**Background**

Butchers, farm shops and restaurant kitchens that make sausages in small batches need a hand-cranked vertical sausage stuffer of the 5-litre class. One person turns the crank with one hand and guides the casing with the other. We plan to sell 3,000 a year.

**Goals**
- Take at least 4.5 litres of mince per filling.
- Need no more than 70 N on the crank grip at 1 bar in the meat.
- Bring the piston from the bottom to fully raised in six crank turns or fewer.
- Hold the piston at any height when the crank is let go.
- Leave no more than 3 mm of meat under the piston.
- Open for filling without tools, with the canister in place or taken off. Everything that touches meat comes off by hand for washing.
- Survive 100 N on the grip with the outlet blocked: nothing breaks.

**Constraints**
- Crank off and piston down: at most 660 mm high, on a 350 x 280 mm footprint.
- Mass at most 13 kg.
- It may be bolted or clamped to the bench.
- Outlet thread M48 x 3, for our nozzles of 16, 22, 32 and 38 mm outside diameter. Their flanges are 44 mm across and up to 3 mm thick.
- Duty: 15 fillings a day, 250 days a year, for ten years.
- Raw meat, salt, fat, and daily washing with hot water and detergent. Regulation (EC) 1935/2004 and EN 1672-2 apply.
- Works cost at most 110 euros.
- We make catering equipment. Our shop cuts, folds, presses, welds, machines and polishes metal, bends tube, and paints. Regular suppliers provide castings, forgings, extrusions, plastic and rubber mouldings, gears, heat treatment, springs, motors and standard parts.

## Design

**1. Bore: between a tall machine and a heavy crank**

A 120 mm bore needs 398 mm of depth for 4.5 L. That is 99 mm more than I use, and the machine grows to 694 mm, over the limit. A 165 mm bore puts 2,138 N on the piston at 1 bar. With the gears and crank below that is 40 N at the grip before losses and about 68 N after them. A dry gasket would make it 68 × 2,138/1,697 = 86 N.

I take 147 mm bore and 299 mm inside depth, 5.07 L to the brim. Thrust at 1 bar is 0.1 × π × 147²/4 = 1,697 N.

**2. Two speeds, because one cannot do both jobs**

Pushing out 4.5 L at 1 bar takes 450 J. In six turns of a 180 mm crank that is 450/(6 × 2π × 0.18) = 66 N before any loss, and about 66 × 54/32 = 111 N with losses, far over 70 N. So there are two shafts with equal squares, and the crank slips onto either.

- Upper shaft: a 12-tooth, module 2 pinion drives the rack 75.4 mm per turn. The 316 mm stroke takes 4.2 turns.
- Lower shaft: 14 teeth drive 50, module 1.25, on 40 mm centres. The ratio is 3.57:1. Grip force is 1,697 × 12/3.57/180 = 32 N before losses; I estimate 54 N with greased gears and a wet gasket. A dry gasket takes it to 68 N, and on a 160 mm crank to about 76 N, over the limit; hence the 180 mm.

A screw of 4 mm lead would need 79 turns to raise the piston, so the ram is a rack.

The slow pinion makes about 560,000 turns under load in ten years (15 per filling, 37,500 fillings), and as many without load on the way up. Shafts and large gear are therefore case-hardened 16MnCr5, zinc plated against rust. The rack's teeth are 15.8 mm wide at the pitch line, so the rack pinion's root sees about 1,697/(15.8 × 2 × 0.245) = 220 MPa.

**3. The blocked outlet sets the strength**

100 N on the grip gives 5.4 kN at the rack without losses and about 3.3 kN with them. I size for 4.5 kN.

**4. Thrust stays in a closed frame**

A single column behind the canister would stand about 95 mm off the piston axis and carry 4,500 × 95 = 430 N m. A 30 x 30 x 2 tube would reach 219 MPa, past the yield of 304. A 40 x 40 x 3 tube would hold, but weighs 1.9 kg against 1.1 kg for four rods.

Instead, thrust runs from the canister floor up its wall, through two lower pegs into straps, and up four 9 mm rods to the gearbox. The pegs sit 14 mm ahead of centre, so each front rod takes 64% of its side: 1,440 N, or 23 MPa. The brackets bear on the pegs 9.2 mm inside the rods' axes, which adds bending. If one rod section took all of it, the total would be about 207 MPa, close to yield; the rod above and below the strap shares it.

**5. One casting holds every axis**

The gear seat carries both shafts, both rack guides and four M8 bolts to the side plates. Building it from machined plates would mean jig work on each of 3,000 machines, which the cost aim rules out. It is die-cast A380, a ribbed tray 20 mm deep. A 6 x 16 mm rear rib ties the rack pinion's block to both guide sleeves, because the end stop loads exactly that path.

The rack slides in two dry acetal bushes, above and below its pinion, which take the 1,697 × tan 20° = 618 N that pushes it away from the teeth.

**6. The piston must wait while the canister moves**

A ratchet would need releasing to relieve pressure. I put a coil spring on the slow shaft, pressing hardened washers on both bushes with 250 N: 2.5 working coils of 2.4 mm wire give 23 N/mm, and are pressed in by 11 mm. Drag is 2 × 250 × 0.1 × 9.1 mm = 0.46 N m; the ram, about 2 kg, asks 0.07 N m. On the slow shaft the crank asks up to 0.2 kg × 9.81 × 0.107 m = 0.21 N m more when its arm is level, 0.28 N m in all. A spring of 130 N would give only 0.24 N m, and the piston would sink until the arm hung lower. Winding back relieves the meat.

**7. Hanging the canister**

Four M8 screw heads are the pegs. The lower brackets are hooks and form the pivot; the upper ones have upright slots. Lifted 3 mm, the canister tips forward 16° until lugs meet stop pins, and its mouth moves 77 mm forward. Tipped about 7° and lifted 7.5 mm, it comes off under the raised piston.

The floor decides the sheet. As a clamped plate of 68.5 mm radius, 2 mm thick, it sees 0.75 × 0.1 × 68.5²/2² = 88 MPa at 1 bar. At 1.5 mm it would yield near 2.3 kN, below the 3.3 kN expected.

**8. Piston, seal and trapped air**

The piston is cast 304 with a blind M10 hub, screwed on by hand. A silicone lip, 1.8 mm over the bore when free, faces the meat. A sprung vent pin stands 1.5 mm proud: air escapes past it, then meat pushes it shut. A flat on its stem meets one in its guide and holds the pin while its thumb screw is undone; a round stem would need a coin in its head when the screw is tight. The rack's cap stops the piston 2 mm above the floor, so the open pin still clears by 0.5 mm.

**9. Outlet**

A cast elbow with a 36 mm bore carries the M48 x 3 spigot. The nut's 39 mm hole passes the 38 mm nozzle and holds its 44 mm flange.

**10. Base: light, and fixed to the bench**

Free-standing, the machine tips at about 113 N × 104/652 = 18 N on the grip at the top of its circle. To stand 70 N it would need a base about 810 mm deep. So the M6 nuts that hold the feet also take bolts through the bench once the feet are off, and ledges back the rim under a clamp. Two bench clamps are to come in the box, and a warning to fix the machine down before stuffing is to be laser-marked on the right side plate, by the crank. Neither is in the model yet; both must be added before release.

An 8 mm plate, thick enough to tap, weighs 4.5 kg and takes the machine to nearly 14 kg. A pressed 1.5 mm base over a folded 2.5 mm stiffener weighs about 2.2 kg.

**Making, at 3,000 a year**
- Base and canister: pressed from 304 blanks, holes pierced after forming.
- Gear cover, rear cover, stiffener, lower brackets: laser and press brake. The rear cover is separate, since a brake cannot close so deep a U.
- Side plates, lower cover, stop lugs: laser only. The right plate's warning is to be marked after polishing.
- Straps, upper brackets: stamped.
- Rods: cut, turned to 8 mm at the foot, threaded, tops ground round. The thread runs out inside the collar.
- Collars, cap, vent pin, thrust and guide bushes, crank socket: turned from bar. The vent pin's flat is milled.
- Gear seat: die cast with 2° draft, then bored and tapped.
- Piston, elbow, lobed nut: investment cast, then turned. The piston's vent guide is broached, for its flat.
- Gears and rack: hobbed or milled, hardened, ground.
- Gasket and polypropylene grip: moulded.
- Springs: coiled with closed ends.
- Crank bar: bent, drilled, tapped and welded to its socket.

**Bought**

Rubber feet, clinch nuts, screws, dome and lock nuts, plain washers, grip spacer, weld pins, slow-shaft bushes (15 x 21 x 15), hardened washers, spring pin, vent thumb screw; also two bench clamps, still to be chosen.

**Assembly**
1. Weld two side frames, each of two rods, two straps, a stop pin and a side plate. Add collars, pegs and dome nuts.
2. Weld elbow, brackets and lugs to the canister; polish.
3. Press the inner slow bush, guide bushes and right thrust bush into the seat. Enter the slow shaft with its spring and washers, then its outer bush.
4. Lower the large gear in from the rear, then enter the rack from above and the fast shaft from the left. Press in the left thrust bush, then the spring pin from the front with the gear hub backed.
5. Fit cap and covers, then piston and canister. These two can also go on last, as the user fits them.
6. Bolt on the side frames; add base, stiffener with feet, washers and nuts. Slip on the crank.

**Check against the brief**
- Filling, 4.5 L: met, about 4.8 L below the seated piston.
- Grip force, 70 N: to be tested. The estimate is 54 N wet, but up to 68 N with a dry gasket. That leaves 2 N on an estimate, so the dry gasket must be tested.
- Raising, six turns: met, 4.2.
- Holding the piston: missed while pressure is left in the meat. At 1 bar it asks up to 1,697 N × 12 mm/3.57 = 5.7 N m on the slow shaft, against a drag of 0.46 N m, and turns the crank back; does the buyer want a pawl against that, released by hand? Against weight alone, to be tested: the drag is 0.46 against 0.28 N m with the arm level, and fails if the friction is below about 0.06 instead of 0.1.
- Meat left, 3 mm: met, 2 mm.
- Opening and washing without tools: met. The vent pin turns by no more than about 7° before its flat holds it, so its screw comes off by hand. The 16° tilt uncovers only about 60% of the mouth, because the outlet nut would meet the deck at 18 to 19°. For full access the canister comes off. Nozzles longer than about 150 mm (38 mm size) reach the bench first.
- Blocked outlet: to be tested. I estimate 125 MPa in the gear seat at 4.5 kN, 143 MPa round the tightest bush, against a yield of 160. Sharp corners may reach 175 MPa and yield locally; the alloy breaks at about 320. The canister floor starts to yield at about 4.1 kN. The crank gives about 3.3 kN, but 5.4 kN without losses, past both that and the 4.5 kN I size for. So the thrust at 100 N must be measured: above 4.1 kN the floor needs 2.5 mm sheet (88 × 4.5/1.697 × (2/2.5)² = 149 MPa at 4.5 kN), and above 4.5 kN the seat needs thicker walls.
- Height and footprint, 660 mm and 350 x 280 mm: met, 595 mm and 302 x 238 mm.
- Mass, 13 kg: met, 11.5 kg.
- Bench fixing: met, and needed for stuffing. On its feet alone it would tip, so it has to be delivered with two bench clamps, and with a warning by the crank to fix it down before stuffing, at a corner of the bench with the clamps over diagonally opposite feet. With both on the front edge it would still tip forward, at 113 × 104/292 = 40 N on the grip at the bottom of its circle.
- Nozzles and thread: met, M48 x 3 with a 39 mm hole for the 38 mm nozzle; over a 3 mm flange the nut still has 9 mm of thread.
- Ten-year duty: to be tested over 37,500 fillings, for wear of gears, bushes and gasket.
- Salt and washing: not shown for the zinc-plated shafts and large gear, the blackened drag spring, washers and spring pin, the rack's 420 steel and the bare aluminium seat. A corrosion test with salt and detergent must settle their materials and coatings.
- Food-contact and hygiene rules: to be tested, with migration proof for the steel and silicone, and cleaning trials.
- Cost, 110 euros: not costed; suppliers' prices and shop times have to be added up before release. The die-cast seat, pressed base, stamped straps and standard screws as pegs serve it.

**Still turns back under pressure**

The model that follows has no pawl. If the buyer wants one, its place on the slow shaft and its release by hand have to be worked out. The machine's release waits for that answer; the grip, blocked-outlet and weight-holding tests don't.

design.py (build123d, millimetres) builds the pieces and their assembly, and ends with product, the parts list, where each made piece names the folder of its shop programs. Its other words: bodies: what moves as one, the first standing still; joins: how the copies of a body hold; joints: a tree, each at 0 in the pose drawn; after: joints that move first; holds_by: the pair that keeps a setting, or hand, or load; lifts_off: kept on by its weight, or free to be pulled out; stops: copies that meet at the end of a range; couples: gears, screws, belts and cables; springs: their two ends; order: each copy with the way it comes from, and how far; show: about six seconds of the product at work; comes_out: pulls right out; yearly: how many are made in a year; spec: the ratings, loads, sizes and flows of such a product; turn: leaves its place by turning; tolerances: datums, sizes and fits that matter, by piece. Part 1 of 2:

FILE: design.py
"""Vertical sausage stuffer: 5 litres, two speeds, four-rod frame."""
from math import acos, cos, degrees, pi, radians, sin, sqrt, tan

from build123d import *


# Base and frame
DECK = 26  # top of the base above the bench
BASE_L, BASE_W, BASE_T, RIM_R = 302, 238, 1.5, 5
SKIRT = [(22, 8, 45, 8, 6), (8, 6, 30, 5, 2)]  # each step: inset from the rim, depth, lean, upper and lower radius
BASE_H = sum(step[1] for step in SKIRT) + BASE_T
PLATE_T = 2.5  # side plates, straps, brackets and stiffener
UNDER = DECK - BASE_T - PLATE_T
FOOT_X, FOOT_Y, FOOT_D, FOOT_H, FOOT_STUD, FOOT_HOLE = 130, 104, 25, 8, (6, 8), 8.7  # their M6 nuts also take bolts through the bench
STIFFENER_L, STIFFENER_W, STEP_ANGLE, STEP_H = 246, 156, 60, UNDER - FOOT_H
LEDGE_L, LEDGE_W = 290, 26  # the stiffener's ledges carry the feet, and back the base's rim under a clamp
ROD_X, ROD_Y, ROD_D, ROD_TOP = 94, 50, 9, 567
ROD_THREAD, ROD_STUD, ROD_LEAD, RUNOUT_D, RUNOUT_L = 8, 23, 1.5, 8.1, 2  # the thread runs out in the collar's counterbore
COLLAR_D, COLLAR_TOP_D, COLLAR_H, COLLAR_LIP, COLLAR_DOME = 29.5, 12, 7, 1, 24
SPANNER_SPAN, SPANNER_D, SPANNER_DEEP = 16, 3, 2.5  # two holes under the collar, by which a pin spanner draws it up to the rod's shoulder
M8_CLEAR = 8.5
OUTER_X = ROD_X - ROD_D / 2  # outer face of the straps and side plates
INNER_X = OUTER_X - PLATE_T
SIDE_L = 2 * ROD_Y + 4  # straps and side plates, which lap the rods
STRAP_H, STRAP_R, RIB_Z, RIB_L, RIB_W, RIB_H = 36, 1.5, 11.5, 84, 3.7, 1.5
AXIS_Y = -14  # of canister, rack and pegs
PEG_Z, PEG_D = (129, 373), 13

# Canister
BORE, CAN_H, CAN_Z, FLOOR_R = 147, 301, 108, 5
CAN_T = 2  # for the flat floor against a blocked nozzle
BEAD_R, BEAD_ANGLE, BEAD_D = 2, 110, 160
CAN_R = BORE / 2 + CAN_T
BRACKET_W, BRACKET_H, BRACKET_LEG, PEG_SLOT = 34, 30, 12, 13.8
PEG_PLAY = (PEG_SLOT - PEG_D) / 2  # left over the upper pegs, so that the lower ones take the thrust
LIFT, GATE_W, GATE_DEPTH = 3, 14.6, 8.5  # the upper pegs keep it upright until it is lifted so far
HOOK_LIFT = 7.5  # tipped clear of the upper pegs and lifted so far, it comes forward off the lower ones
HOOK_END = PEG_PLAY + PEG_D / 2 - HOOK_LIFT
BRACKET_X = sqrt(CAN_R**2 - (BRACKET_W / 2 - PLATE_T) ** 2) + BRACKET_LEG
TILT = 16  # for filling: lugs behind the lower brackets then meet pins on the straps, which press the hooks onto their pegs
STOP_Y, STOP_Z, STOP_D, STOP_L = 55, 3, 7.1, 16  # the pins, from the lower pegs
LUG_X, LUG_ROOT, LUG_TOE = BRACKET_X - GATE_DEPTH, 20, (12, 7)
LUG_TOP = STOP_Z * cos(radians(TILT)) - STOP_Y * sin(radians(TILT)) - STOP_D / 2

# Outlet
ELBOW_Y, ELBOW_D, ELBOW_BORE, ELBOW_R, ELBOW_DROP, ELBOW_REACH = -45, 42, 36, 23, 24.5, 46
FLOOR_HOLE = ELBOW_D + 0.2  # the elbow ends flush with the floor and is welded from inside
OUTLET, OUTLET_PITCH, OUTLET_L, OUTLET_LEAD = 48, 3, 13, 2  # M48x3; its face seats nozzles with a 44 flange
SPIGOT = Location((0, -ELBOW_REACH, -ELBOW_DROP), (-90, 0, 0))
NUT_HOLE, NUT_FACE_D, NUT_HUB_D = 39, 44, 53  # wide enough for the whole set of 16, 22, 32 and 38 nozzles
NUT_D, NUT_L, NUT_WALL, NUT_RELIEF = 46, 21, 7, (48.6, 5)
LOBE_R, LOBE_W, LOBE_ROOT_W, LOBE_BLEND, LOBE_SLOPE = 33, 9, 23, 25, 11

# Gearbox housing
BOX_Z, BOX_TOP, BOX_Y = 446, 563, 47
COVER_T, FLANGE, COVER_RELIEF = 1.2, 12, 3
COVER_Z, LID_L = BOX_Z + COVER_T, 2 * INNER_X - 0.6
COVER_H = BOX_TOP - COVER_Z
SEAT_Z, BOLT_Y, BOLT_Z = 504, -8, 48  # the bolts stand ahead of the rack
SCREW_X, SCREW_Y, SCREW_Z, SCREW_CLEAR = 75, 40, 48, 3.6
CLINCH_HOLE = 4.2  # for M3 self-clinching nuts
RACK_HOLE, SHAFT_HOLE = 28, 17

# Gears
PRESSURE, SHIFT, BACKLASH = 20, 0.35, 0.08
MODULE, PINION_TEETH, GEAR_TEETH = 1.25, 14, 50
RACK_MODULE, RACK_PINION_TEETH = 2, 12
CENTRES = MODULE * (PINION_TEETH + GEAR_TEETH) / 2
PITCH_R, TOOTH_PITCH = RACK_MODULE * RACK_PINION_TEETH / 2, pi * RACK_MODULE
MESH_TURN = 180 / GEAR_TEETH
GEAR_X, GEAR_W, GEAR_HUB_D, GEAR_HUB_L, GEAR_BOSS_D, GEAR_FILLET, PIN_D = 52, 16, 28, 16, 22, 1, 5
PIN_X = GEAR_X - GEAR_HUB_L / 2

# Rack
GUIDE_D, RACK_D = 22, 21.8
GUIDE_SEAT, GUIDE_PRESS, GUIDE_L, GUIDE_FLANGE = 25, 0.08, 22, (30, 2)  # dry-running bushes, their flanges shut in by the covers
RACK_FLAT, RACK_END = 9.5, 30  # the flat for the teeth, and the round top that it leaves
RACK_THREAD, RACK_TAP, RACK_DRILL, RACK_STUD, STUD_RELIEF = 10, 20, 25, 12, (7.7, 3.15)
RACK_GAPS, RACK_SPARE = 63, 2  # tooth gaps, and those above the pinion; without its piston the rack winds out at the top
RACK_PITCH_Y = RACK_FLAT - RACK_MODULE
CAP_D, CAP_STEP, CAP_H, CAP_TAPER, CAP_R = 24, 14, 34, (21, 17.5), 3
CAP_STUD, CAP_FOOT = 15, (27, 2)

# Shafts
FAST_Z = 512.5
SLOW_Z = FAST_Z - CENTRES
SHAFT_Y = RACK_PITCH_Y + PITCH_R + SHIFT * RACK_MODULE  # behind the rack
SHAFT_D, SQUARE, SQUARE_L, FAST_END, SLOW_END = 14.95, 11.9, 16, 114, 107
SHOULDER_R = 0.6  # beside the rack pinion

# Bushes and friction brake
BUSH_BORE, BUSH_D, BUSH_L = 15, 21, 15  # on the slow shaft, ISO 2795
LEFT_BUSH_X, INNER_BUSH_X, RIGHT_BUSH_X = -29, 18, 71
PRESS = 0.04  # the bought bushes are so much over their seats; the spring pin is drawn so too, closed up
THRUST_D, THRUST_NOSE, END_PLAY = 30, (20, 0.5), 0.4  # on the fast shaft; their seats let the rack pinion through
THRUST_PRESS, THRUST_FIT = 0.05, "js7"  # over their H7 seats: this fit alone holds the thrust bushes, and the fast shaft between them
# A spring of 2.5 working coils on the slow shaft presses a washer on each bush with 250 N: a drag of 0.46 N m, of which ram and crank take up to 0.28
DRAG_D, DRAG_WIRE, DRAG_L, DRAG_FREE, WASHER_T = 20.4, 2.4, 15, 26, 1.5
DRAG_X = INNER_BUSH_X + BUSH_L + WASHER_T
RACK_PINION = (LEFT_BUSH_X + BUSH_L + THRUST_NOSE[1], -(LEFT_BUSH_X + BUSH_L + THRUST_NOSE[1]))
SLOW_PINION = (DRAG_X + DRAG_L + WASHER_T, RIGHT_BUSH_X - WASHER_T)
GEAR_BOSS_END = RIGHT_BUSH_X - END_PLAY - GEAR_X

# Gear seat
SEAT_X, SEAT_H, SEAT_DEPTH, SEAT_WEB, SEAT_WALL, DRAFT = INNER_X - 1, 112, 20, 3.5, 4.5, 2
SEAT_RIBS = (LEFT_BUSH_X + 1.5, INNER_BUSH_X + BUSH_L - 1.5)
SPINE_X, SPINE_W, SPINE_H, SPINE_L = -21, 6, 16, 68  # a rib at the rear, which ties the rack pinion's block to both sleeves
PAD_Z, PAD_W = SEAT_Z - COVER_Z - GUIDE_FLANGE[1], 2 * SEAT_DEPTH + 4  # the sleeves' ends
GUIDE_Z = (COVER_Z, 2 * SEAT_Z - COVER_Z)
SLEEVE_D, SLEEVE_L, BOSS_D, BOSS_L, BLOCK_POCKET = 33, 24, 15, 18, 6
BOLTS = [Location((side * INNER_X, BOLT_Y, z), (0, side * 90, 0)) for side in (-1, 1) for z in (-BOLT_Z, BOLT_Z)]
BLOCKS = [(LEFT_BUSH_X, FAST_Z, THRUST_D), (RIGHT_BUSH_X, FAST_Z, THRUST_D), (INNER_BUSH_X, SLOW_Z, BUSH_D), (RIGHT_BUSH_X, SLOW_Z, BUSH_D)]

# Piston, gasket and vent
PISTON_Z = CAN_Z + CAN_T + 2
PISTON_T, PISTON_H, PISTON_RIM_R, PISTON_LOW_R, PISTON_TOP_R, PISTON_RIBS = 3, 16, 65, BORE / 2 - 1.5, BORE / 2 - 0.5, 6
HUB_D, HUB_H, HUB_TAP, HUB_DRILL = 26, 19, 14.5, 17  # blind: the piston screws onto the rack by hand
GROOVE_R, GROOVE_Z, GROOVE_W = 69, 4.5, 8
GASKET_R, LIP_R, LIP_T = GROOVE_R - 0.4, BORE / 2 + 0.9, 1.5  # free; groove and bore squeeze it by 22%
VENT_X, VENT_BOSS_D, VENT_BOSS_H, VENT_GUIDE, VENT_AIR_D, VENT_AIR_R, VENT_AIRS = 44, 28, 11, 6.5, 3, 6.25, 4
VENT_SEAT_D, VENT_POCKET = 20, (16, 8)
VENT_HEAD_D, VENT_HEAD_T, VENT_STEM_D, VENT_THREAD, VENT_DRILL = 19, 2.5, 6.3, 4, 9.5
VENT_LAND, VENT_FLAT = (VENT_SEAT_D - VENT_HEAD_D) / 2, 2.6  # the stem's flat, from its axis, holds the pin while its thumb screw is undone
VENT_LIFT = 1.5  # the open head stands so far proud, so that the meat shuts it before it reaches the seat
VENT_PIN_L = VENT_BOSS_H + VENT_LIFT
SPRING_D, SPRING_WIRE, SPRING_L, SPRING_FREE = 8, 0.5, VENT_POCKET[1] + VENT_LIFT - VENT_HEAD_T, 12
RACK_Z = PISTON_Z + HUB_H
RACK_L = GUIDE_Z[1] - RACK_Z
RACK_FIRST_GAP = FAST_Z - RACK_Z - PITCH_R * radians(MESH_TURN) - (RACK_GAPS - RACK_SPARE - 1) * TOOTH_PITCH
STROKE = GUIDE_Z[0] - RACK_Z

# Crank
SOCKET_D, SOCKET_L, SOCKET_CONE, SOCKET_TIP_D = 20, 27, 7, 14  # a 2 mm fillet weld on the tip runs the cone out to the bar
SOCKET_SQUARE, SOCKET_DEEP, SOCKET_PILOT = 12, 16.5, (12.5, 19)
BAR_D, BAR_IN, BAR_REACH, BAR_L, BAR_ANGLE, BAR_BEND, CRANK_R = 10, 8, 42, 172, 75, 20, 180  # cold-drawn bar, yield 350 MPa
CRANK_TURN = 42  # from straight down toward the rear
BAR_THREAD, BAR_TAP, BAR_DRILL = 5, 10, 13
GRIP_L, GRIP_D, GRIP_BEAD_D, GRIP_BEAD_L = 67, (15, 20), 23, 6
GRIP_BORE, GRIP_WALL, GRIP_HOLE, SPACER_D, SPACER_L = 10.3, 3.5, 8.3, 8, 4

UP = (Align.CENTER, Align.CENTER, Align.MIN)
DOWN = (Align.CENTER, Align.CENTER, Align.MAX)
FLIP = Rot(180, 0, 0)


def turned(*points):
    """A solid of revolution about z from (radius, height) corners."""
    with BuildPart() as body:
        with BuildSketch(Plane.XZ):
            Polygon(*points, align=None)
        revolve()
    return body.part


def blind_hole(d, depth, core):
    """A drilled or tapped hole from z = 0 down, ending in the point of its core drill."""
    return turned((0, 0), (0, -depth - 0.3 * core), (core / 2, -depth), (d / 2, -depth), (d / 2, 0))


def stud(length):
    """An M10 stud from z = 0 down, with its relief."""
    r, (neck, relief) = RACK_THREAD / 2, STUD_RELIEF
    return turned((0, 0), (0, -length), (r - 1.2, -length), (r, 1.2 - length), (r, -relief), (neck / 2, -relief), (neck / 2, 0))


def involute(module, teeth, shift):
    """The outline of a spur gear, with a tooth on +x."""
    pitch, alpha = module * teeth / 2, radians(PRESSURE)
    base, root, tip = pitch * cos(alpha), pitch - module * (1.25 - shift), pitch + module * (1 + shift)
    half = (module * (pi / 2 + 2 * shift * tan(alpha)) - BACKLASH) / (2 * pitch) + tan(alpha) - alpha

    def flank(r, side):
        roll = acos(min(1, base / r))
        return Vector(r, 0).rotate(Axis.Z, side * degrees(half - tan(roll) + roll))

    radii = [max(base, root) + (tip - max(base, root)) * (i / 5) ** 1.5 for i in range(6)]
    with BuildLine() as tooth:
        for side in (-1, 1):
            Spline([flank(r, side) for r in radii])
            if root < base:
                Line(flank(root, side), flank(base, side))
        RadiusArc(flank(tip, -1), flank(tip, 1), -tip)
        RadiusArc(flank(root, 1), flank(root, -1).rotate(Axis.Z, 360 / teeth), -root)
    return Face(Wire([edge.rotate(Axis.Z, 360 * i / teeth) for i in range(teeth) for edge in tooth.edges()]))


def dish(under):
    """All that lies below the base's top face, or below the face that is so far under it."""
    level = -under
    with BuildPart() as body:
        for inset, depth, lean, upper, _ in SKIRT:
            inset += under * tan(radians(90 - lean) / 2)
            with BuildPart() as step:
                with BuildSketch(Plane.XY.offset(level)):
                    Rectangle(BASE_L - 2 * inset, BASE_W - 2 * inset)
                extrude(amount=-depth, taper=-lean)
                fillet(step.edges() - step.edges().group_by(Axis.Z)[0], upper - under)
            level -= depth
        with Locations((0, 0, level)):
            Box(BASE_L + 60, BASE_W + 60, BASE_H, align=DOWN)
        for _, depth, _, _, lower in reversed(SKIRT):
            ledge = body.faces().filter_by(Plane.XY).filter_by_position(Axis.Z, level - 0.01, level + 0.01)[0]
            fillet(ledge.inner_wires()[0].edges(), lower + under)
            level += depth
    return body.part


def make_base():
    with BuildPart() as base:
        add(dish(0))
        add(dish(BASE_T), mode=Mode.SUBTRACT)
        with BuildSketch():
            RectangleRounded(BASE_L, BASE_W, RIM_R)
            with GridLocations(2 * ROD_X, 2 * ROD_Y, 2, 2):
                Circle(M8_CLEAR / 2, mode=Mode.SUBTRACT)
        extrude(amount=BASE_H + 1, both=True, mode=Mode.INTERSECT)
    return base.part


def stiffener_outline(foot_y):
    with BuildSketch() as outline:
        Rectangle(STIFFENER_L, 2 * foot_y)
        with GridLocations(0, 2 * foot_y, 1, 2):
            RectangleRounded(LEDGE_L, LEDGE_W, RIM_R)
        with GridLocations(2 * ROD_X, 2 * ROD_Y, 2, 2):
            Circle(M8_CLEAR / 2, mode=Mode.SUBTRACT)
        with GridLocations(2 * FOOT_X, 2 * foot_y, 2, 2):
            Circle(FOOT_HOLE / 2, mode=Mode.SUBTRACT)
    return outline.sketch


def make_stiffener():
    top, low = PLATE_T / 2, PLATE_T / 2 - STEP_H
    half = [(STIFFENER_W / 2, top), (STIFFENER_W / 2 + STEP_H / tan(radians(STEP_ANGLE)), low), (BASE_W / 2, low)]
    with BuildPart() as stiffener:
        with BuildSketch(Plane.YZ):
            with BuildLine():
                FilletPolyline([(-y, z) for y, z in reversed(half)] + half, radius=1.5 * PLATE_T)
            trace(line_width=PLATE_T)
        extrude(amount=LEDGE_L, both=True)
        extrude(stiffener_outline(FOOT_Y), amount=STEP_H + 1, both=True, mode=Mode.INTERSECT)
    return stiffener.part


def make_rod():
    with BuildPart() as rod:
        Cylinder(ROD_D / 2, ROD_TOP - DECK - COLLAR_H, align=UP)
        fillet(rod.edges().sort_by(Axis.Z)[-1], ROD_D / 2 - 0.5)
        Cylinder(ROD_THREAD / 2, ROD_STUD, align=DOWN)
        chamfer(rod.faces().sort_by(Axis.Z)[0].edges(), ROD_LEAD)
    return rod.part


def make_collar():
    with BuildPart() as collar:
        with BuildSketch(Plane.XZ):
            with BuildLine():
                Polyline((COLLAR_TOP_D / 2, COLLAR_H), (0, COLLAR_H), (0, 0), (COLLAR_D / 2, 0), (COLLAR_D / 2, COLLAR_LIP))
                RadiusArc((COLLAR_TOP_D / 2, COLLAR_H), (COLLAR_D / 2, COLLAR_LIP), COLLAR_DOME)
            make_face()
        revolve()
        with Locations((0, 0, COLLAR_H)):
            CounterBoreHole(ROD_THREAD / 2, RUNOUT_D / 2, RUNOUT_L)
        with Locations(FLIP), GridLocations(SPANNER_SPAN, 0, 2, 1):
            add(blind_hole(SPANNER_D, SPANNER_DEEP, SPANNER_D), mode=Mode.SUBTRACT)
    return collar.part


def make_strap():
    with BuildPart() as strap:
        with BuildSketch():
            RectangleRounded(STRAP_H, SIDE_L, STRAP_R)
            with Locations((0, AXIS_Y)):
                Circle(M8_CLEAR / 2, mode=Mode.SUBTRACT)
        extrude(amount=PLATE_T)
        for face, mode in ((PLATE_T, Mode.ADD), (0, Mode.SUBTRACT)):
            with BuildSketch(Plane.XY.offset(face + RIB_H)):
                with Locations((-RIB_Z, 0), (RIB_Z, 0)):
                    SlotOverall(RIB_L, RIB_W, rotation=90)
            extrude(amount=-RIB_H, taper=-45, mode=mode)
    return strap.part


def side_plate(shaft_heights):
    with BuildPart() as plate:
        with BuildSketch():
            with Locations((0, (BOX_Z + BOX_TOP) / 2 - SEAT_Z)):
                RectangleRounded(SIDE_L, BOX_TOP - BOX_Z, 4)
            with Locations((AXIS_Y + BOLT_Y, -BOLT_Z), (AXIS_Y + BOLT_Y, BOLT_Z)):
                Circle(M8_CLEAR / 2, mode=Mode.SUBTRACT)
            with GridLocations(2 * SCREW_Y, 2 * SCREW_Z, 2, 2):
                Circle(SCREW_CLEAR / 2, mode=Mode.SUBTRACT)
            for z in shaft_heights:
                with Locations((AXIS_Y + SHAFT_Y, z - SEAT_Z)):
                    Circle(SHAFT_HOLE / 2, mode=Mode.SUBTRACT)
        extrude(amount=PLATE_T)
    return plate.part


def make_left_plate():
    return side_plate([])


def make_right_plate():
    return side_plate([FAST_Z, SLOW_Z])


def cover(height, top):
    """An upright panel toward -y with four flanges, the upper one as deep as top; it stands on z = 0."""
    t, bend = COVER_T, 2 * COVER_T
    with BuildPart() as panel:
        with BuildSketch(Plane.YZ):
            with Locations((BOX_Y, height / 2)):
                RectangleRounded(4 * BOX_Y, height, bend)
                RectangleRounded(4 * BOX_Y - 2 * t, height - 2 * t, t, mode=Mode.SUBTRACT)
            Polygon((-BOX_Y, 0), (FLANGE - BOX_Y, 0), (FLANGE - BOX_Y, height / 2), (top - BOX_Y, height - bend), (top - BOX_Y, height), (-BOX_Y, height),
                    align=None, mode=Mode.INTERSECT)
        extrude(amount=INNER_X - COVER_RELIEF, both=True)
        with BuildSketch(Plane.XY.offset(height / 2)):
            RectangleRounded(2 * INNER_X, 2 * BOX_Y, bend)
            RectangleRounded(2 * (INNER_X - t), 2 * (BOX_Y - t), t, mode=Mode.SUBTRACT)
            with Locations((0, -BOX_Y)):
                Rectangle(2 * INNER_X, 2 * FLANGE, mode=Mode.INTERSECT)
        extrude(amount=height / 2 - bend - t, both=True)
        with Locations((0, -SCREW_Y)), GridLocations(SCREW_X, 0, 3, 1):
            Hole(CLINCH_HOLE / 2, depth=bend)
        with BuildSketch(Plane.YZ), Locations((-SCREW_Y, SEAT_Z - COVER_Z)), GridLocations(0, 2 * SCREW_Z, 1, 2):
            Circle(CLINCH_HOLE / 2)
        extrude(amount=INNER_X, both=True, mode=Mode.SUBTRACT)
    return panel.part


def make_gear_cover():
    with BuildPart() as hood:
        add(cover(COVER_H, 2 * BOX_Y))
        with BuildSketch(Plane.XY.offset(COVER_H)), Locations((0, 1.5 * COVER_T)):
            Rectangle(LID_L, 2 * BOX_Y - 3 * COVER_T)
        extrude(amount=-COVER_T)
        with Locations((0, AXIS_Y, COVER_H)):
            Hole(RACK_HOLE / 2, depth=COVER_T)
    return hood.part

def make_rear_cover():  # apart from the gear cover, since a brake can't close so deep a U
    return cover(COVER_H - COVER_T, FLANGE)


def make_lower_cover():
    with BuildPart() as cover:
        with BuildSketch():
            RectangleRounded(LID_L, 2 * (BOX_Y - 1), 2)
            with Locations((0, AXIS_Y)):
                Circle(RACK_HOLE / 2, mode=Mode.SUBTRACT)
            with GridLocations(SCREW_X, 2 * SCREW_Y, 3, 2):
                Circle(SCREW_CLEAR / 2, mode=Mode.SUBTRACT)
        extrude(amount=COVER_T)
    return cover.part


def bearing_block(d):
    """A drafted block round a shaft, standing on y = 0."""
    with BuildPart() as block:
        with BuildSketch(Plane.YZ):
            with BuildLine():
                crown = CenterArc((SHAFT_Y, 0), d / 2, DRAFT - 90, 180 - 2 * DRAFT)
                foot = (crown @ 1).Y + (crown @ 1).X * tan(radians(DRAFT))
                Polyline(crown @ 1, (0, foot), (0, -foot), crown @ 0)
            make_face()
        extrude(amount=BUSH_L)
        with BuildSketch(Plane.XZ), Locations((BUSH_L / 2, 0)):
            Rectangle(BUSH_L, 2 * d)
        extrude(amount=-2 * d, taper=DRAFT, mode=Mode.INTERSECT)
    return block.part

def seat_casting():
    """The gear seat without its holes: a ribbed tray ahead of the rack's axis, bearing blocks behind it."""
    with BuildPart() as seat:
        with BuildSketch(Plane.XZ):
            RectangleRounded(2 * SEAT_X, SEAT_H, 3)
        extrude(amount=SEAT_DEPTH, taper=DRAFT)
        walls = [-SEAT_X + SEAT_WALL / 2, *SEAT_RIBS, SEAT_X - SEAT_WALL / 2]
        with BuildSketch(Plane.XZ.offset(SEAT_DEPTH)) as pockets:
            for left, right in zip(walls, walls[1:]):
                with Locations(((left + right) / 2, 0)):
                    Rectangle(right - left - SEAT_WALL + 1, SEAT_H - 2 * SEAT_WALL + 1)
            with GridLocations(2 * INNER_X, SEAT_H, 2, 2):
                Rectangle(2 * BOSS_L, SEAT_H - 2 * BOLT_Z + BOSS_D, mode=Mode.SUBTRACT)
            fillet(pockets.vertices(), 3)
        extrude(amount=SEAT_WEB - SEAT_DEPTH, taper=DRAFT + 1, mode=Mode.SUBTRACT)
        fillet(seat.edges().filter_by_position(Axis.Y, -SEAT_WEB - 0.01, -SEAT_WEB + 0.01), 1)
        Cylinder(SLEEVE_D / 2, SEAT_H)
        with Locations(Rot(0, 0, 0), Rot(180, 0, 0)), Locations((0, 0, PAD_Z)):
            Box(PAD_W, PAD_W, SEAT_WALL, align=UP, mode=Mode.SUBTRACT)
        with Locations(BOLTS):
            Cylinder(BOSS_D / 2, SEAT_WALL, align=DOWN)
        with BuildSketch(Plane.XZ) as windows:
            RectangleRounded(GUIDE_SEAT + 1, SEAT_H - 2 * SLEEVE_L, 1)
            with Locations((GEAR_X + GEAR_W / 2, FAST_Z - SEAT_Z)):
                RectangleRounded(GEAR_W + 3, MODULE * GEAR_TEETH - 2, 1)
            with Locations((PIN_X - 1, FAST_Z - SEAT_Z)):
                Circle(PIN_D)  # the spring pin is pressed in through it, while an anvil backs the gear's hub from the open rear
        with BuildSketch(Plane.XZ) as clearing:
            Rectangle(SLEEVE_D + 1, SEAT_H - 2 * SLEEVE_L)
        for way in (-1, 1):
            extrude(windows.sketch, amount=way * SEAT_DEPTH, taper=-DRAFT - 1, mode=Mode.SUBTRACT)
        extrude(clearing.sketch, amount=-SEAT_DEPTH, taper=-DRAFT - 1, mode=Mode.SUBTRACT)
        extrude(clearing.sketch.moved(Pos(0, -SEAT_WEB)), amount=SEAT_DEPTH, taper=-DRAFT - 1, mode=Mode.SUBTRACT)
        with BuildSketch(Plane.XZ) as spine:
            Polygon((SPINE_X, SPINE_L / 2), (SPINE_X, -SPINE_L / 2), (0, -PAD_Z), (0, PAD_Z), align=None)
            with Locations((SPINE_X + SPINE_W, 0)):
                Rectangle(SLEEVE_D, SEAT_H - 2 * SLEEVE_L, align=(Align.MIN, Align.CENTER), mode=Mode.SUBTRACT)
        extrude(spine.sketch, amount=-SPINE_H, taper=DRAFT + 1)
        for x, z, bore in BLOCKS:
            d = bore + 2 * SEAT_WALL
            add(Pos(x, 0, z - SEAT_Z) * bearing_block(d))
            top = z - SEAT_Z + d / 2 - 3
            bottom = max(top - d + 6, BOSS_D / 2 + 2 - BOLT_Z if x == RIGHT_BUSH_X else -SEAT_H)
            with BuildPart(mode=Mode.SUBTRACT):
                with BuildSketch(Plane.XZ.offset(SEAT_WEB + 1.5)), Locations((x + BUSH_L / 2 - 0.3, (top + bottom) / 2)):
                    RectangleRounded(BLOCK_POCKET, top - bottom, 1.5)
                extrude(amount=-SEAT_WEB - 1.5 - SHAFT_Y / 2, taper=DRAFT + 1)
                with Locations((x + BUSH_L / 2, SHAFT_Y, z - SEAT_Z)):
                    Cylinder(d / 2 - 0.5, BUSH_L, rotation=(0, 90, 0), mode=Mode.SUBTRACT)
    return seat.part


def make_gear_seat():
    with BuildPart() as seat:
        add(seat_casting())
        Hole(GUIDE_SEAT / 2)
        for x, z, bore in BLOCKS:
            with Locations((x + BUSH_L / 2, SHAFT_Y, z - SEAT_Z)):
                Cylinder(bore / 2, BUSH_L, rotation=(0, 90, 0), mode=Mode.SUBTRACT)
        with Locations(BOLTS):
            Cylinder(4, BOSS_L + 2, align=DOWN, mode=Mode.SUBTRACT)
    return seat.part


def pinion_shaft(start, teeth_from, teeth_to, end, module, teeth):
    """A shaft along z, with a pinion cut on it and a square for the crank."""
    with BuildPart() as shaft:
        with Locations((0, 0, start)):
            Cylinder(SHAFT_D / 2, end - start, align=UP)
        chamfer(shaft.edges().filter_by(GeomType.CIRCLE), 1)
        with BuildSketch(Plane.XY.offset(end)):
            Circle(SHAFT_D)
            Rectangle(SQUARE, SQUARE, mode=Mode.SUBTRACT)
        extrude(amount=-SQUARE_L, mode=Mode.SUBTRACT)
        with BuildSketch(Plane.XY.offset(teeth_from)):
            add(involute(module, teeth, SHIFT))
        extrude(amount=teeth_to - teeth_from)
    return shaft.part


def make_fast_shaft():
    with BuildPart() as shaft:
        add(pinion_shaft(LEFT_BUSH_X - 1, *RACK_PINION, FAST_END, RACK_MODULE, RACK_PINION_TEETH))
        fillet([side.inner_wires()[0].edge() for side in shaft.faces().filter_by(Plane.XY) if side.inner_wires()], SHOULDER_R)
        with Locations(Plane.YZ), Locations((0, PIN_X)):
            Hole(PIN_D / 2)
    return shaft.part


def make_slow_shaft():
    return pinion_shaft(INNER_BUSH_X - 1, *SLOW_PINION, SLOW_END, MODULE, PINION_TEETH)


def make_large_gear():
    with BuildPart() as gear:
        with BuildSketch():
            add(involute(MODULE, GEAR_TEETH, -SHIFT))
        extrude(amount=GEAR_W)
        Cylinder(GEAR_HUB_D / 2, GEAR_HUB_L, align=DOWN)
        Cylinder(GEAR_BOSS_D / 2, GEAR_BOSS_END, align=UP)
        for side in gear.faces().filter_by(Plane.XY).sort_by(SortBy.AREA)[-2:]:
            fillet(side.inner_wires()[0].edges(), GEAR_FILLET)
        Hole(BUSH_BORE / 2)
        with Locations(Plane.YZ), Locations((0, PIN_X - GEAR_X)):
            Hole(PIN_D / 2)
    return gear.part


def make_thrust_bush():
    """Its nose locates the fast shaft, clear of the teeth."""
    with BuildPart() as bush:
        Cylinder((THRUST_D + THRUST_PRESS) / 2, BUSH_L, align=UP)
        chamfer(bush.edges().sort_by(Axis.Z)[-1], 0.5)
        Cylinder(THRUST_NOSE[0] / 2, BUSH_L + THRUST_NOSE[1], align=UP)
        with Locations((0, 0, BUSH_L + THRUST_NOSE[1])):
            CounterSinkHole(BUSH_BORE / 2, BUSH_BORE / 2 + SHOULDER_R, counter_sink_angle=90)
    return bush.part


def make_drag_spring():  # the tube that its coils fill as fitted
    return ring(DRAG_D - 2 * DRAG_WIRE, DRAG_D, DRAG_L)


def make_guide_bush():
    with BuildPart() as bush:
        Cylinder((GUIDE_SEAT + GUIDE_PRESS) / 2, GUIDE_L, align=UP)
        chamfer(bush.edges().sort_by(Axis.Z)[-1], 0.5)
        Cylinder(GUIDE_FLANGE[0] / 2, GUIDE_FLANGE[1], align=UP)
        Hole(GUIDE_D / 2)
    return bush.part


def make_rack():
    flank = tan(radians(PRESSURE))
    half = (TOOTH_PITCH / 2 + BACKLASH) / 2
    gap = [(RACK_PITCH_Y + y, side * (half + y * flank)) for y, side in
           ((-1.25 * RACK_MODULE, -1), (RACK_MODULE + 0.5, -1), (RACK_MODULE + 0.5, 1), (-1.25 * RACK_MODULE, 1))]
    with BuildPart() as rack:
        Cylinder(RACK_D / 2, RACK_L, align=UP)
        with Locations((0, RACK_FLAT + RACK_D / 2)):
            Box(RACK_D, RACK_D, RACK_L - RACK_END, align=UP, mode=Mode.SUBTRACT)
        with BuildSketch(Plane.YZ):
            with Locations([(0, RACK_FIRST_GAP + i * TOOTH_PITCH) for i in range(RACK_GAPS)]):
                Polygon(*gap, align=None)
        extrude(amount=RACK_D, both=True, mode=Mode.SUBTRACT)
        with Locations((0, 0, RACK_L)):
            add(blind_hole(RACK_THREAD, RACK_DRILL, 8.5), mode=Mode.SUBTRACT)
        add(stud(RACK_STUD))
    return rack.part


def make_rack_cap():
    with BuildPart() as cap:
        Cylinder(CAP_D / 2, CAP_STEP, align=UP)
        chamfer(cap.edges().sort_by(Axis.Z)[-1], 1)
        with Locations((0, 0, CAP_STEP)):
            Cone(CAP_TAPER[0] / 2, CAP_TAPER[1] / 2, CAP_H - CAP_STEP, align=UP)
        fillet(cap.edges().sort_by(Axis.Z)[-1], CAP_R)
        Cylinder(CAP_FOOT[0] / 2, CAP_FOOT[1], align=UP)
        add(stud(CAP_STUD))
    return cap.part


def make_piston():
    groove_top = GROOVE_Z + GROOVE_W
    with BuildPart() as piston:
        add(turned((0, 0), (PISTON_LOW_R - 1.5, 0), (PISTON_LOW_R, 1.5), (PISTON_LOW_R, GROOVE_Z), (GROOVE_R, GROOVE_Z),
                   (GROOVE_R, groove_top), (PISTON_TOP_R, groove_top), (PISTON_TOP_R, PISTON_H), (PISTON_RIM_R, PISTON_H),
                   (PISTON_RIM_R, PISTON_T), (HUB_D / 2, PISTON_T), (HUB_D / 2, HUB_H), (0, HUB_H)))
        with PolarLocations(PISTON_RIM_R / 2 + 1, PISTON_RIBS, start_angle=180 / PISTON_RIBS):
            Box(PISTON_RIM_R, PISTON_T, PISTON_H - 1, align=UP)
        with Locations((VENT_X, 0)):
            Cylinder(VENT_BOSS_D / 2, VENT_BOSS_H, align=UP)
        corners = piston.edges().filter_by(Axis.Z).filter_by(lambda e: abs(e.length - (PISTON_H - 1 - PISTON_T)) < 0.01)
        fillet(corners + piston.edges().filter_by_position(Axis.Z, PISTON_T - 0.01, PISTON_T + 0.01).filter_by(Axis.Z, reverse=True), 1.5)
        with Locations((0, 0, HUB_H)):
            Cylinder(RACK_THREAD / 2, HUB_DRILL, align=DOWN, mode=Mode.SUBTRACT)
        with Locations(Location((VENT_X, 0, 0), (180, 0, 0))):
            CounterSinkHole(VENT_POCKET[0] / 2, VENT_SEAT_D / 2, VENT_POCKET[1], counter_sink_angle=90)
            Hole(VENT_GUIDE / 2)
            with PolarLocations(VENT_AIR_R, VENT_AIRS):
                Hole(VENT_AIR_D / 2)
        with Locations((VENT_X, VENT_FLAT + (VENT_GUIDE - VENT_STEM_D) / 2, VENT_POCKET[1])):  # the guide's flat
            Box(VENT_GUIDE, 1, VENT_BOSS_H - VENT_POCKET[1], align=(Align.CENTER, Align.MIN, Align.MIN))
    return piston.part


def make_gasket():
    """A U-ring whose lip points down at the meat."""
    heel = PISTON_TOP_R + 0.1
    return turned((GASKET_R, 0), (GASKET_R + LIP_T, 0), (GASKET_R + LIP_T + 0.3, GROOVE_W / 2), (LIP_R - LIP_T - 0.6, GROOVE_W / 2),
                  (LIP_R - LIP_T, 1), (LIP_R, 1), (heel, GROOVE_W), (GASKET_R, GROOVE_W))


def make_vent_pin():
    with BuildPart() as pin:
        Cylinder(VENT_HEAD_D / 2, VENT_HEAD_T, align=UP)
        chamfer(pin.edges().sort_by(Axis.Z)[-1], VENT_HEAD_T - VENT_LAND)
        Cylinder(VENT_STEM_D / 2, VENT_PIN_L, align=UP)
        with Locations((0, VENT_FLAT, VENT_HEAD_T)):
            Box(VENT_HEAD_D, VENT_HEAD_D, VENT_PIN_L, align=(Align.CENTER, Align.MIN, Align.MIN), mode=Mode.SUBTRACT)
        with Locations((0, 0, VENT_PIN_L)):
            add(blind_hole(VENT_THREAD, VENT_DRILL, 3.3), mode=Mode.SUBTRACT)
    return pin.part


def make_vent_spring():  # the tube that its coils fill as fitted
    return ring(SPRING_D - 2 * SPRING_WIRE, SPRING_D, SPRING_L)


def drawn_cup():
    """The canister before its rim is trimmed and its outlet pierced."""
    bead_z, lip = CAN_H - BEAD_R - CAN_T, []
    with BuildPart() as cup:
        with BuildSketch(Plane.XZ):
            with BuildLine():
                for r, z, corner, bead in ((CAN_R, 0, FLOOR_R + CAN_T, BEAD_R), (BORE / 2, CAN_T, FLOOR_R, BEAD_R + CAN_T)):
                    FilletPolyline((0, z), (r, z), (r, bead_z), radius=corner)
                    curl = CenterArc((CAN_R + BEAD_R, bead_z), bead, 180, -BEAD_ANGLE)
                    lip.append(PolarLine(curl @ 1, 4, direction=curl % 1) @ 1)
                Line((0, 0), (0, CAN_T))
                Line(lip)
            make_face()
        revolve()
    return cup.part


def make_canister():
    with BuildPart() as canister:
        add(drawn_cup())
        Cylinder(BEAD_D / 2, CAN_H, align=UP, mode=Mode.INTERSECT)
        with Locations((0, ELBOW_Y)):
            Hole(FLOOR_HOLE / 2)
    return canister.part


def bracket():
    """A channel whose legs stand on the canister: x upright, z toward the canister."""
    with BuildPart() as channel:
        with BuildSketch(Plane.YZ):
            with Locations((0, BRACKET_LEG)):
                RectangleRounded(BRACKET_W, 2 * BRACKET_LEG, 2 * PLATE_T)
                RectangleRounded(BRACKET_W - 2 * PLATE_T, 2 * (BRACKET_LEG - PLATE_T), PLATE_T, mode=Mode.SUBTRACT)
        extrude(amount=BRACKET_H / 2, both=True)
        split(bisect_by=Plane.XY.offset(BRACKET_LEG), keep=Keep.BOTTOM)
    return channel.part


def lower_bracket(side):
    """A hook: its slot opens downward, and through the rear leg, which lies toward side."""
    with BuildPart() as lower:
        add(bracket())
        extrude(hook_opening(side, BRACKET_W), amount=GATE_DEPTH, mode=Mode.SUBTRACT)
    return lower.part


def hook_opening(side, reach):
    with BuildSketch() as opening:
        with Locations((-BRACKET_H / 2, 0)):
            SlotCenterToCenter(BRACKET_H, PEG_SLOT)
        with Locations((HOOK_END - BRACKET_H / 2, side * reach / 2)):
            Rectangle(BRACKET_H, reach)
    return opening.sketch


def make_left_lower_bracket():
    return lower_bracket(-1)


def make_right_lower_bracket():
    return lower_bracket(1)


def make_stop_lug():
    """Drawn about the lower peg: x to the rear, y up."""
    root, low, tip = BRACKET_W / 2, -BRACKET_H / 2, STOP_Y + STOP_D / 2
    with BuildPart() as lug:
        with BuildSketch() as outline:
            Polygon((root, low), (tip - LUG_TOE[0], LUG_TOP - LUG_TOE[1]), (tip, LUG_TOP - LUG_TOE[1]), (tip, LUG_TOP),
                    (tip - LUG_TOE[0], LUG_TOP), (root, low + LUG_ROOT), align=None)
            fillet(outline.vertices().filter_by_position(Axis.X, root + 1, tip + 1), 2)
        extrude(amount=PLATE_T)
    return lug.part


def make_upper_bracket():
    with BuildPart() as upper:
        add(bracket())
        with BuildSketch():
            SlotCenterToCenter(2 * LIFT, PEG_SLOT)
            Rectangle(GATE_W, BRACKET_W, align=(Align.CENTER, Align.MIN))
        extrude(amount=GATE_DEPTH, mode=Mode.SUBTRACT)
    return upper.part


def bent_round(d):
    """A round bar along the elbow's centre line, from the inlet down and forward."""
    with BuildPart() as bar:
        with BuildLine(Plane.YZ) as path:
            FilletPolyline((0, CAN_T), (0, -ELBOW_DROP), (-ELBOW_REACH, -ELBOW_DROP), radius=ELBOW_R)
        with BuildSketch(Plane.XY.offset(CAN_T)):
            Circle(d / 2)
        sweep(path=path.line)
    return bar.part


def elbow_passage():
    """Two straight bores that meet in a swept corner, so that their cores draw out."""
    with BuildPart() as passage:
        with BuildLine(Plane.YZ) as path:
            Polyline((0, CAN_T), (0, -ELBOW_DROP), (-ELBOW_REACH, -ELBOW_DROP))
        with BuildSketch(Plane.XY.offset(CAN_T)):
            Circle(ELBOW_BORE / 2)
        sweep(path=path.line, transition=Transition.RIGHT)
        add(bent_round(ELBOW_BORE + 1), mode=Mode.INTERSECT)
    return passage.part


def make_elbow():
    with BuildPart() as elbow:
        add(bent_round(ELBOW_D))
        with Locations(SPIGOT):
            add(turned((0, 0), (OUTLET / 2 - OUTLET_LEAD, 0), (OUTLET / 2, OUTLET_LEAD), (OUTLET / 2, OUTLET_L), (0, OUTLET_L)))
        add(elbow_passage(), mode=Mode.SUBTRACT)
    return elbow.part


def nut_casting():
    """The lobed nut without its bore; the front face lies on z = 0."""
    with BuildPart() as nut:
        with BuildSketch() as star:
            Circle(NUT_D / 2)
            with PolarLocations(0, 3):
                Polygon((-LOBE_ROOT_W / 2, NUT_HOLE / 2), (LOBE_ROOT_W / 2, NUT_HOLE / 2), (LOBE_W / 2, LOBE_R), (-LOBE_W / 2, LOBE_R), align=None)
            fillet([v for v in star.vertices() if Vector(v).length < LOBE_R - 1], LOBE_BLEND)
            fillet([v for v in star.vertices() if Vector(v).length > LOBE_R - 1], 2)
        extrude(amount=-NUT_L)
        add(turned((0, 0), (0, -NUT_L), (LOBE_R + 1, -NUT_L), (LOBE_R + 1, -LOBE_SLOPE), (NUT_FACE_D / 2, 0)), mode=Mode.INTERSECT)
        add(turned((0, 0), (0, -NUT_L), (NUT_HUB_D / 2, -NUT_L), (NUT_HUB_D / 2, -NUT_WALL), (NUT_FACE_D / 2 - 0.5, 0)))
    return nut.part


def make_lobed_nut():
    with BuildPart() as nut:
        add(nut_casting())
        Hole(NUT_HOLE / 2)
        with Locations((0, 0, -NUT_WALL)):
            Cylinder(OUTLET / 2, NUT_L, align=DOWN, mode=Mode.SUBTRACT)
            Cylinder(NUT_RELIEF[0] / 2, NUT_RELIEF[1], align=DOWN, mode=Mode.SUBTRACT)
    return nut.part


def make_crank_socket():
    with BuildPart() as socket:
        add(turned((0, 0), (SOCKET_D / 2 - 0.5, 0), (SOCKET_D / 2, 0.5), (SOCKET_D / 2, SOCKET_L - SOCKET_CONE), (SOCKET_TIP_D / 2, SOCKET_L), (0, SOCKET_L)))
        Hole(BAR_D / 2)
        Cylinder(SOCKET_PILOT[0] / 2, SOCKET_PILOT[1], align=UP, mode=Mode.SUBTRACT)
        Box(SOCKET_SQUARE, SOCKET_SQUARE, SOCKET_DEEP, align=UP, mode=Mode.SUBTRACT)
    return socket.part

def make_crank_bar():
    with BuildPart() as bar:
        with BuildLine(Plane.XZ) as path:
            FilletPolyline((0, 0), (BAR_REACH, 0), (BAR_REACH + CRANK_R / tan(radians(BAR_ANGLE)), -CRANK_R), (BAR_L, -CRANK_R), radius=BAR_BEND)
        with BuildSketch(Plane.YZ):
            Circle(BAR_D / 2)
        sweep(path=path.line)
        with Locations(Location((BAR_L, 0, -CRANK_R), (0, 90, 0))):
            add(blind_hole(BAR_THREAD, BAR_DRILL, 4.2), mode=Mode.SUBTRACT)
    return bar.part


def make_grip():
    """Its outer end lies on z = 0."""
    with BuildPart() as grip:
        Cone(GRIP_D[0] / 2, GRIP_D[1] / 2, GRIP_L, align=DOWN)
        fillet(grip.edges().sort_by(Axis.Z)[0], 1)
        with BuildSketch(Plane.XZ), Locations((GRIP_BEAD_D / 2 - GRIP_BEAD_L / 2, -GRIP_BEAD_L / 2)):
            Circle(GRIP_BEAD_L / 2)
        revolve()
        Hole(GRIP_HOLE / 2)
        with Locations((0, 0, -GRIP_WALL)):
            Cone(GRIP_BORE / 2 + (GRIP_L - GRIP_WALL) * tan(radians(0.5)), GRIP_BORE / 2, GRIP_L - GRIP_WALL, align=DOWN, mode=Mode.SUBTRACT)
    return grip.part


# Bought parts
def ring(bore, outside, length):
    with BuildPart() as part:
        Cylinder(outside / 2, length, align=UP)
        Hole(bore / 2)
    return part.part


def hexagon(flats, height):
    with BuildPart() as part:
        with BuildSketch():
            RegularPolygon(flats / 2, 6, major_radius=False)
        extrude(amount=height)
        add(turned((0, 0), (flats / 2, 0), (0.58 * flats, 0.8), (0.58 * flats, height - 0.8), (flats / 2, height), (0, height)), mode=Mode.INTERSECT)
    return part.part


def hex_bolt(d, length, flats, height):
    with BuildPart() as part:
        add(hexagon(flats, height))
        Cylinder(d / 2, length, align=DOWN)
    return part.part

def lock_nut(d, flats, height):
    with BuildPart() as part:
        add(hexagon(flats, height))
        with Locations((0, 0, height)):
            Cone(flats / 2 - 0.4, 0.4 * flats, 0.3 * d, align=UP)
        Hole(d / 2)
    return part.part


def clinch_nut(d, body, height, shank):
    with BuildPart() as part:
        Cylinder(body / 2, height, align=UP)
        Cylinder(shank / 2, 0.9, align=DOWN)
        Hole(d / 2)
    return part.part


def dome_nut(d, flats):
    with BuildPart() as part:
        Cylinder(flats / 2 - 0.35, 2 * d, align=UP)
        fillet(part.edges().sort_by(Axis.Z)[-1], flats / 2 - 0.6)
        add(hexagon(flats, 0.8 * d))
        Cylinder(d / 2, 1.2 * d, align=UP, mode=Mode.SUBTRACT)
    return part.part


def socket_screw(d, length, head, key):
    with BuildPart() as part:
        Cylinder(d / 2, length, align=DOWN)
        Cylinder(head / 2, d, align=UP)
        with BuildSketch(Plane.XY.offset(d)):
            RegularPolygon(key / 2, 6, major_radius=False)
        extrude(amount=-0.5 * d, mode=Mode.SUBTRACT)
    return part.part


def pan_screw(d, length, head, height):
    with BuildPart() as part:
        Cylinder(head / 2, height, align=UP)
        fillet(part.edges().sort_by(Axis.Z)[-1], 0.6 * height)
        Cylinder(d / 2, length, align=DOWN)
        with Locations((0, 0, height)), PolarLocations(0, 2, angular_range=180):
            Box(d, d / 5, height / 2, align=DOWN, mode=Mode.SUBTRACT)
    return part.part


def stepped(lower, upper):
    """Two cylinders, each (diameter, length), that meet at z = 0."""
    with BuildPart() as part:
        Cylinder(lower[0] / 2, lower[1], align=DOWN)
        Cylinder(upper[0] / 2, upper[1], align=UP)
    return part.part


def across(side, x, y, z):
    """A place on the right (1) or left (-1), with its z pointing outward."""
    return Location((side * x, y, z), (0, side * 90, 0))


def on_shaft(x, z, turn=0):
    return Plane.YZ.location * Pos(AXIS_Y + SHAFT_Y, z, x) * Rot(0, 0, turn)


def on_grip(x):
    return Pos(GRIP_X + x, GRIP_Y, GRIP_Z) * Plane.YZ.location


SIDES = (-1, 1)
CORNERS = [(side * ROD_X, y) for side in SIDES for y in (-ROD_Y, ROD_Y)]
FEET = [(side * FOOT_X, y) for side in SIDES for y in (-FOOT_Y, FOOT_Y)]
OUTLET_AT = (0, AXIS_Y + ELBOW_Y - ELBOW_REACH, CAN_Z - ELBOW_DROP)
SOCKET_X = SLOW_END - SQUARE_L
BAR_X = SOCKET_X + SOCKET_L - BAR_IN
GRIP_X, GRIP_Y, GRIP_Z = BAR_X + BAR_L, AXIS_Y + SHAFT_Y + CRANK_R * sin(radians(CRANK_TURN)), SLOW_Z - CRANK_R * cos(radians(CRANK_TURN))
CLINCHES = [across(side, INNER_X - COVER_T, -SCREW_Y, SEAT_Z + z) * FLIP for side in SIDES for z in (-SCREW_Z, SCREW_Z)]
CLINCHES += [Pos(x, -SCREW_Y, COVER_Z + COVER_T) for x in (-SCREW_X, 0, SCREW_X)]

if __name__ == "__main__":
    rod, collar, strap, lug, upper = make_rod(), make_collar(), make_strap(), make_stop_lug(), make_upper_bracket()
    washer, nut, dome, bolt = ring(8.4, 16, 1.6), lock_nut(8, 13, 6.8), dome_nut(8, 13), hex_bolt(8, 20, 13, 5.3)
    peg, screw, bush = socket_screw(8, 10, PEG_D, 6), pan_screw(3, 6, 5.6, 2.4), ring(BUSH_BORE, BUSH_D + PRESS, BUSH_L)
    foot, foot_nut, clinch = stepped((FOOT_D, FOOT_H), FOOT_STUD), clinch_nut(6, 11, 4, FOOT_HOLE), clinch_nut(3, 6.3, 1.5, CLINCH_HOLE)
    stop_pin, drag_washer = Cylinder(STOP_D / 2, STOP_L, align=DOWN), ring(BUSH_BORE, BUSH_D, WASHER_T)
    thrust_bush, guide_bush, vent = make_thrust_bush(), make_guide_bush(), Pos(VENT_X, AXIS_Y, PISTON_Z)
    left, right = [Plane((side * BRACKET_X, AXIS_Y, PEG_Z[0] - PEG_PLAY), (0, 0, 1), (-side, 0, 0)).location for side in SIDES]
    assembly = Compound(children=[
        Pos(0, 0, DECK) * make_base(),  # Base-1
        Pos(0, 0, UNDER) * make_stiffener(),  # Stiffener-1
        *[Pos(x, y, FOOT_H + PLATE_T) * foot_nut for x, y in FEET],  # Foot nut
        *[Pos(x, y, FOOT_H) * foot for x, y in FEET],  # Foot
        *[Pos(x, y, DECK + COLLAR_H) * rod for x, y in CORNERS],  # Rod
        *[Pos(x, y, DECK) * collar for x, y in CORNERS],  # Collar
        *[Pos(x, y, UNDER) * FLIP * washer for x, y in CORNERS],  # Rod washer
        *[Pos(x, y, UNDER - 1.6) * FLIP * nut for x, y in CORNERS],  # Rod nut
        *[across(side, INNER_X, 0, z) * strap for side in SIDES for z in PEG_Z],  # Strap
        *[across(side, INNER_X, AXIS_Y, z) * FLIP * peg for side in SIDES for z in PEG_Z],  # Peg
        *[across(side, OUTER_X, AXIS_Y, z) * dome for side in SIDES for z in PEG_Z],  # Dome nut
        *[across(side, INNER_X, AXIS_Y + STOP_Y, PEG_Z[0] + STOP_Z) * stop_pin for side in SIDES],  # Stop pin
        Pos(-OUTER_X, 0, SEAT_Z) * Plane.YZ.location * make_left_plate(),  # Left plate-1
        Pos(INNER_X, 0, SEAT_Z) * Plane.YZ.location * make_right_plate(),  # Right plate-1
        Pos(0, AXIS_Y, SEAT_Z) * make_gear_seat(),  # Gear seat-1
        *[Pos(0, AXIS_Y, SEAT_Z) * place * Location((0, 0, PLATE_T), 30) * bolt for place in BOLTS],  # Seat bolt
        *[on_shaft(x, SLOW_Z) * bush for x in (INNER_BUSH_X, RIGHT_BUSH_X)],  # Bush
        on_shaft(LEFT_BUSH_X, FAST_Z) * thrust_bush,  # Thrust bush-1
        on_shaft(RIGHT_BUSH_X + BUSH_L + THRUST_NOSE[1], FAST_Z) * FLIP * thrust_bush,  # Thrust bush-2
        Pos(0, AXIS_Y, GUIDE_Z[0]) * guide_bush,  # Guide bush-1
        Pos(0, AXIS_Y, GUIDE_Z[1]) * FLIP * guide_bush,  # Guide bush-2
        *[on_shaft(x, SLOW_Z) * drag_washer for x in (DRAG_X - WASHER_T, DRAG_X + DRAG_L, SLOW_PINION[1])],  # Drag washer
        on_shaft(DRAG_X, SLOW_Z) * make_drag_spring(),  # Drag spring-1
        Pos(0, 0, COVER_Z) * make_gear_cover(),  # Gear cover-1
        Location((0, 0, COVER_Z), 180) * make_rear_cover(),  # Rear cover-1
        *[Rot(0, 0, turn) * place * clinch for turn in (0, 180) for place in CLINCHES],  # Cover nut
        Pos(0, 0, BOX_Z) * make_lower_cover(),  # Lower cover-1
        *[across(side, OUTER_X, y, SEAT_Z + z) * screw for side in SIDES for y in (-SCREW_Y, SCREW_Y) for z in (-SCREW_Z, SCREW_Z)],  # Cover screw
        *[Pos(x, y, BOX_Z) * FLIP * screw for x in (-SCREW_X, 0, SCREW_X) for y in (-SCREW_Y, SCREW_Y)],  # Cover screw
        on_shaft(0, FAST_Z, MESH_TURN) * make_fast_shaft(),  # Fast shaft-1
        on_shaft(GEAR_X, FAST_Z, MESH_TURN) * make_large_gear(),  # Large gear-1
        on_shaft(PIN_X, FAST_Z, MESH_TURN) * Rot(0, 90, 0) * Pos(0, 0, -GEAR_HUB_D / 2) * ring(3, PIN_D + PRESS, GEAR_HUB_D),  # Spring pin-1
        on_shaft(0, SLOW_Z) * make_slow_shaft(),  # Slow shaft-1
        Pos(0, AXIS_Y, RACK_Z) * make_rack(),  # Rack-1
        Pos(0, AXIS_Y, RACK_Z + RACK_L) * make_rack_cap(),  # Rack cap-1
        Pos(0, AXIS_Y, PISTON_Z) * make_piston(),  # Piston-1
        Pos(0, AXIS_Y, PISTON_Z + GROOVE_Z) * make_gasket(),  # Gasket-1
        vent * Pos(0, 0, -VENT_LIFT) * make_vent_pin(),  # Vent pin-1
        vent * Pos(0, 0, VENT_HEAD_T - VENT_LIFT) * make_vent_spring(),  # Vent spring-1
        vent * Pos(0, 0, VENT_BOSS_H) * ring(4.3, 9, 0.8),  # Vent washer-1
        vent * Pos(0, 0, VENT_BOSS_H + 0.8) * stepped((VENT_THREAD, 8), (16, 3.5)),  # Vent screw-1
        Pos(0, AXIS_Y, CAN_Z) * make_canister(),  # Canister-1
        left * make_left_lower_bracket(),  # Left lower bracket-1
        right * make_right_lower_bracket(),  # Right lower bracket-1
        *[Pos(x, AXIS_Y, PEG_Z[0]) * Plane.YZ.location * lug for x in (-LUG_X, LUG_X - PLATE_T)],  # Stop lug
        *[across(-side, -BRACKET_X, AXIS_Y, PEG_Z[1] - LIFT) * upper for side in SIDES],  # Upper bracket
        Pos(0, AXIS_Y + ELBOW_Y, CAN_Z) * make_elbow(),  # Elbow-1
        Location(OUTLET_AT, (90, 0, 0)) * Pos(0, 0, NUT_WALL) * make_lobed_nut(),  # Lobed nut-1
        on_shaft(SOCKET_X, SLOW_Z) * make_crank_socket(),  # Crank socket-1
        Location((BAR_X, AXIS_Y + SHAFT_Y, SLOW_Z), (CRANK_TURN, 0, 0)) * make_crank_bar(),  # Crank bar-1
        on_grip((SPACER_L + GRIP_WALL) / 2) * make_grip(),  # Grip-1
        on_grip(0) * ring(5.2, SPACER_D, SPACER_L),  # Grip spacer-1
        on_grip(SPACER_L) * ring(5.3, 10, 1),  # Grip washer-1
        on_grip(SPACER_L + 1) * pan_screw(BAR_THREAD, 12, 9.5, 3.7),  # Grip screw-1
    ])


def made(name, material="stainless steel 304", finish="polished stainless steel", **more):
    return {name: {"folder": name.lower().replace(" ", "_"), "material": material, "finish": finish, **more}}


def stainless(name, grade=304):
    return {"bought": name, "material": f"stainless steel {grade}", "finish": "stainless steel"}
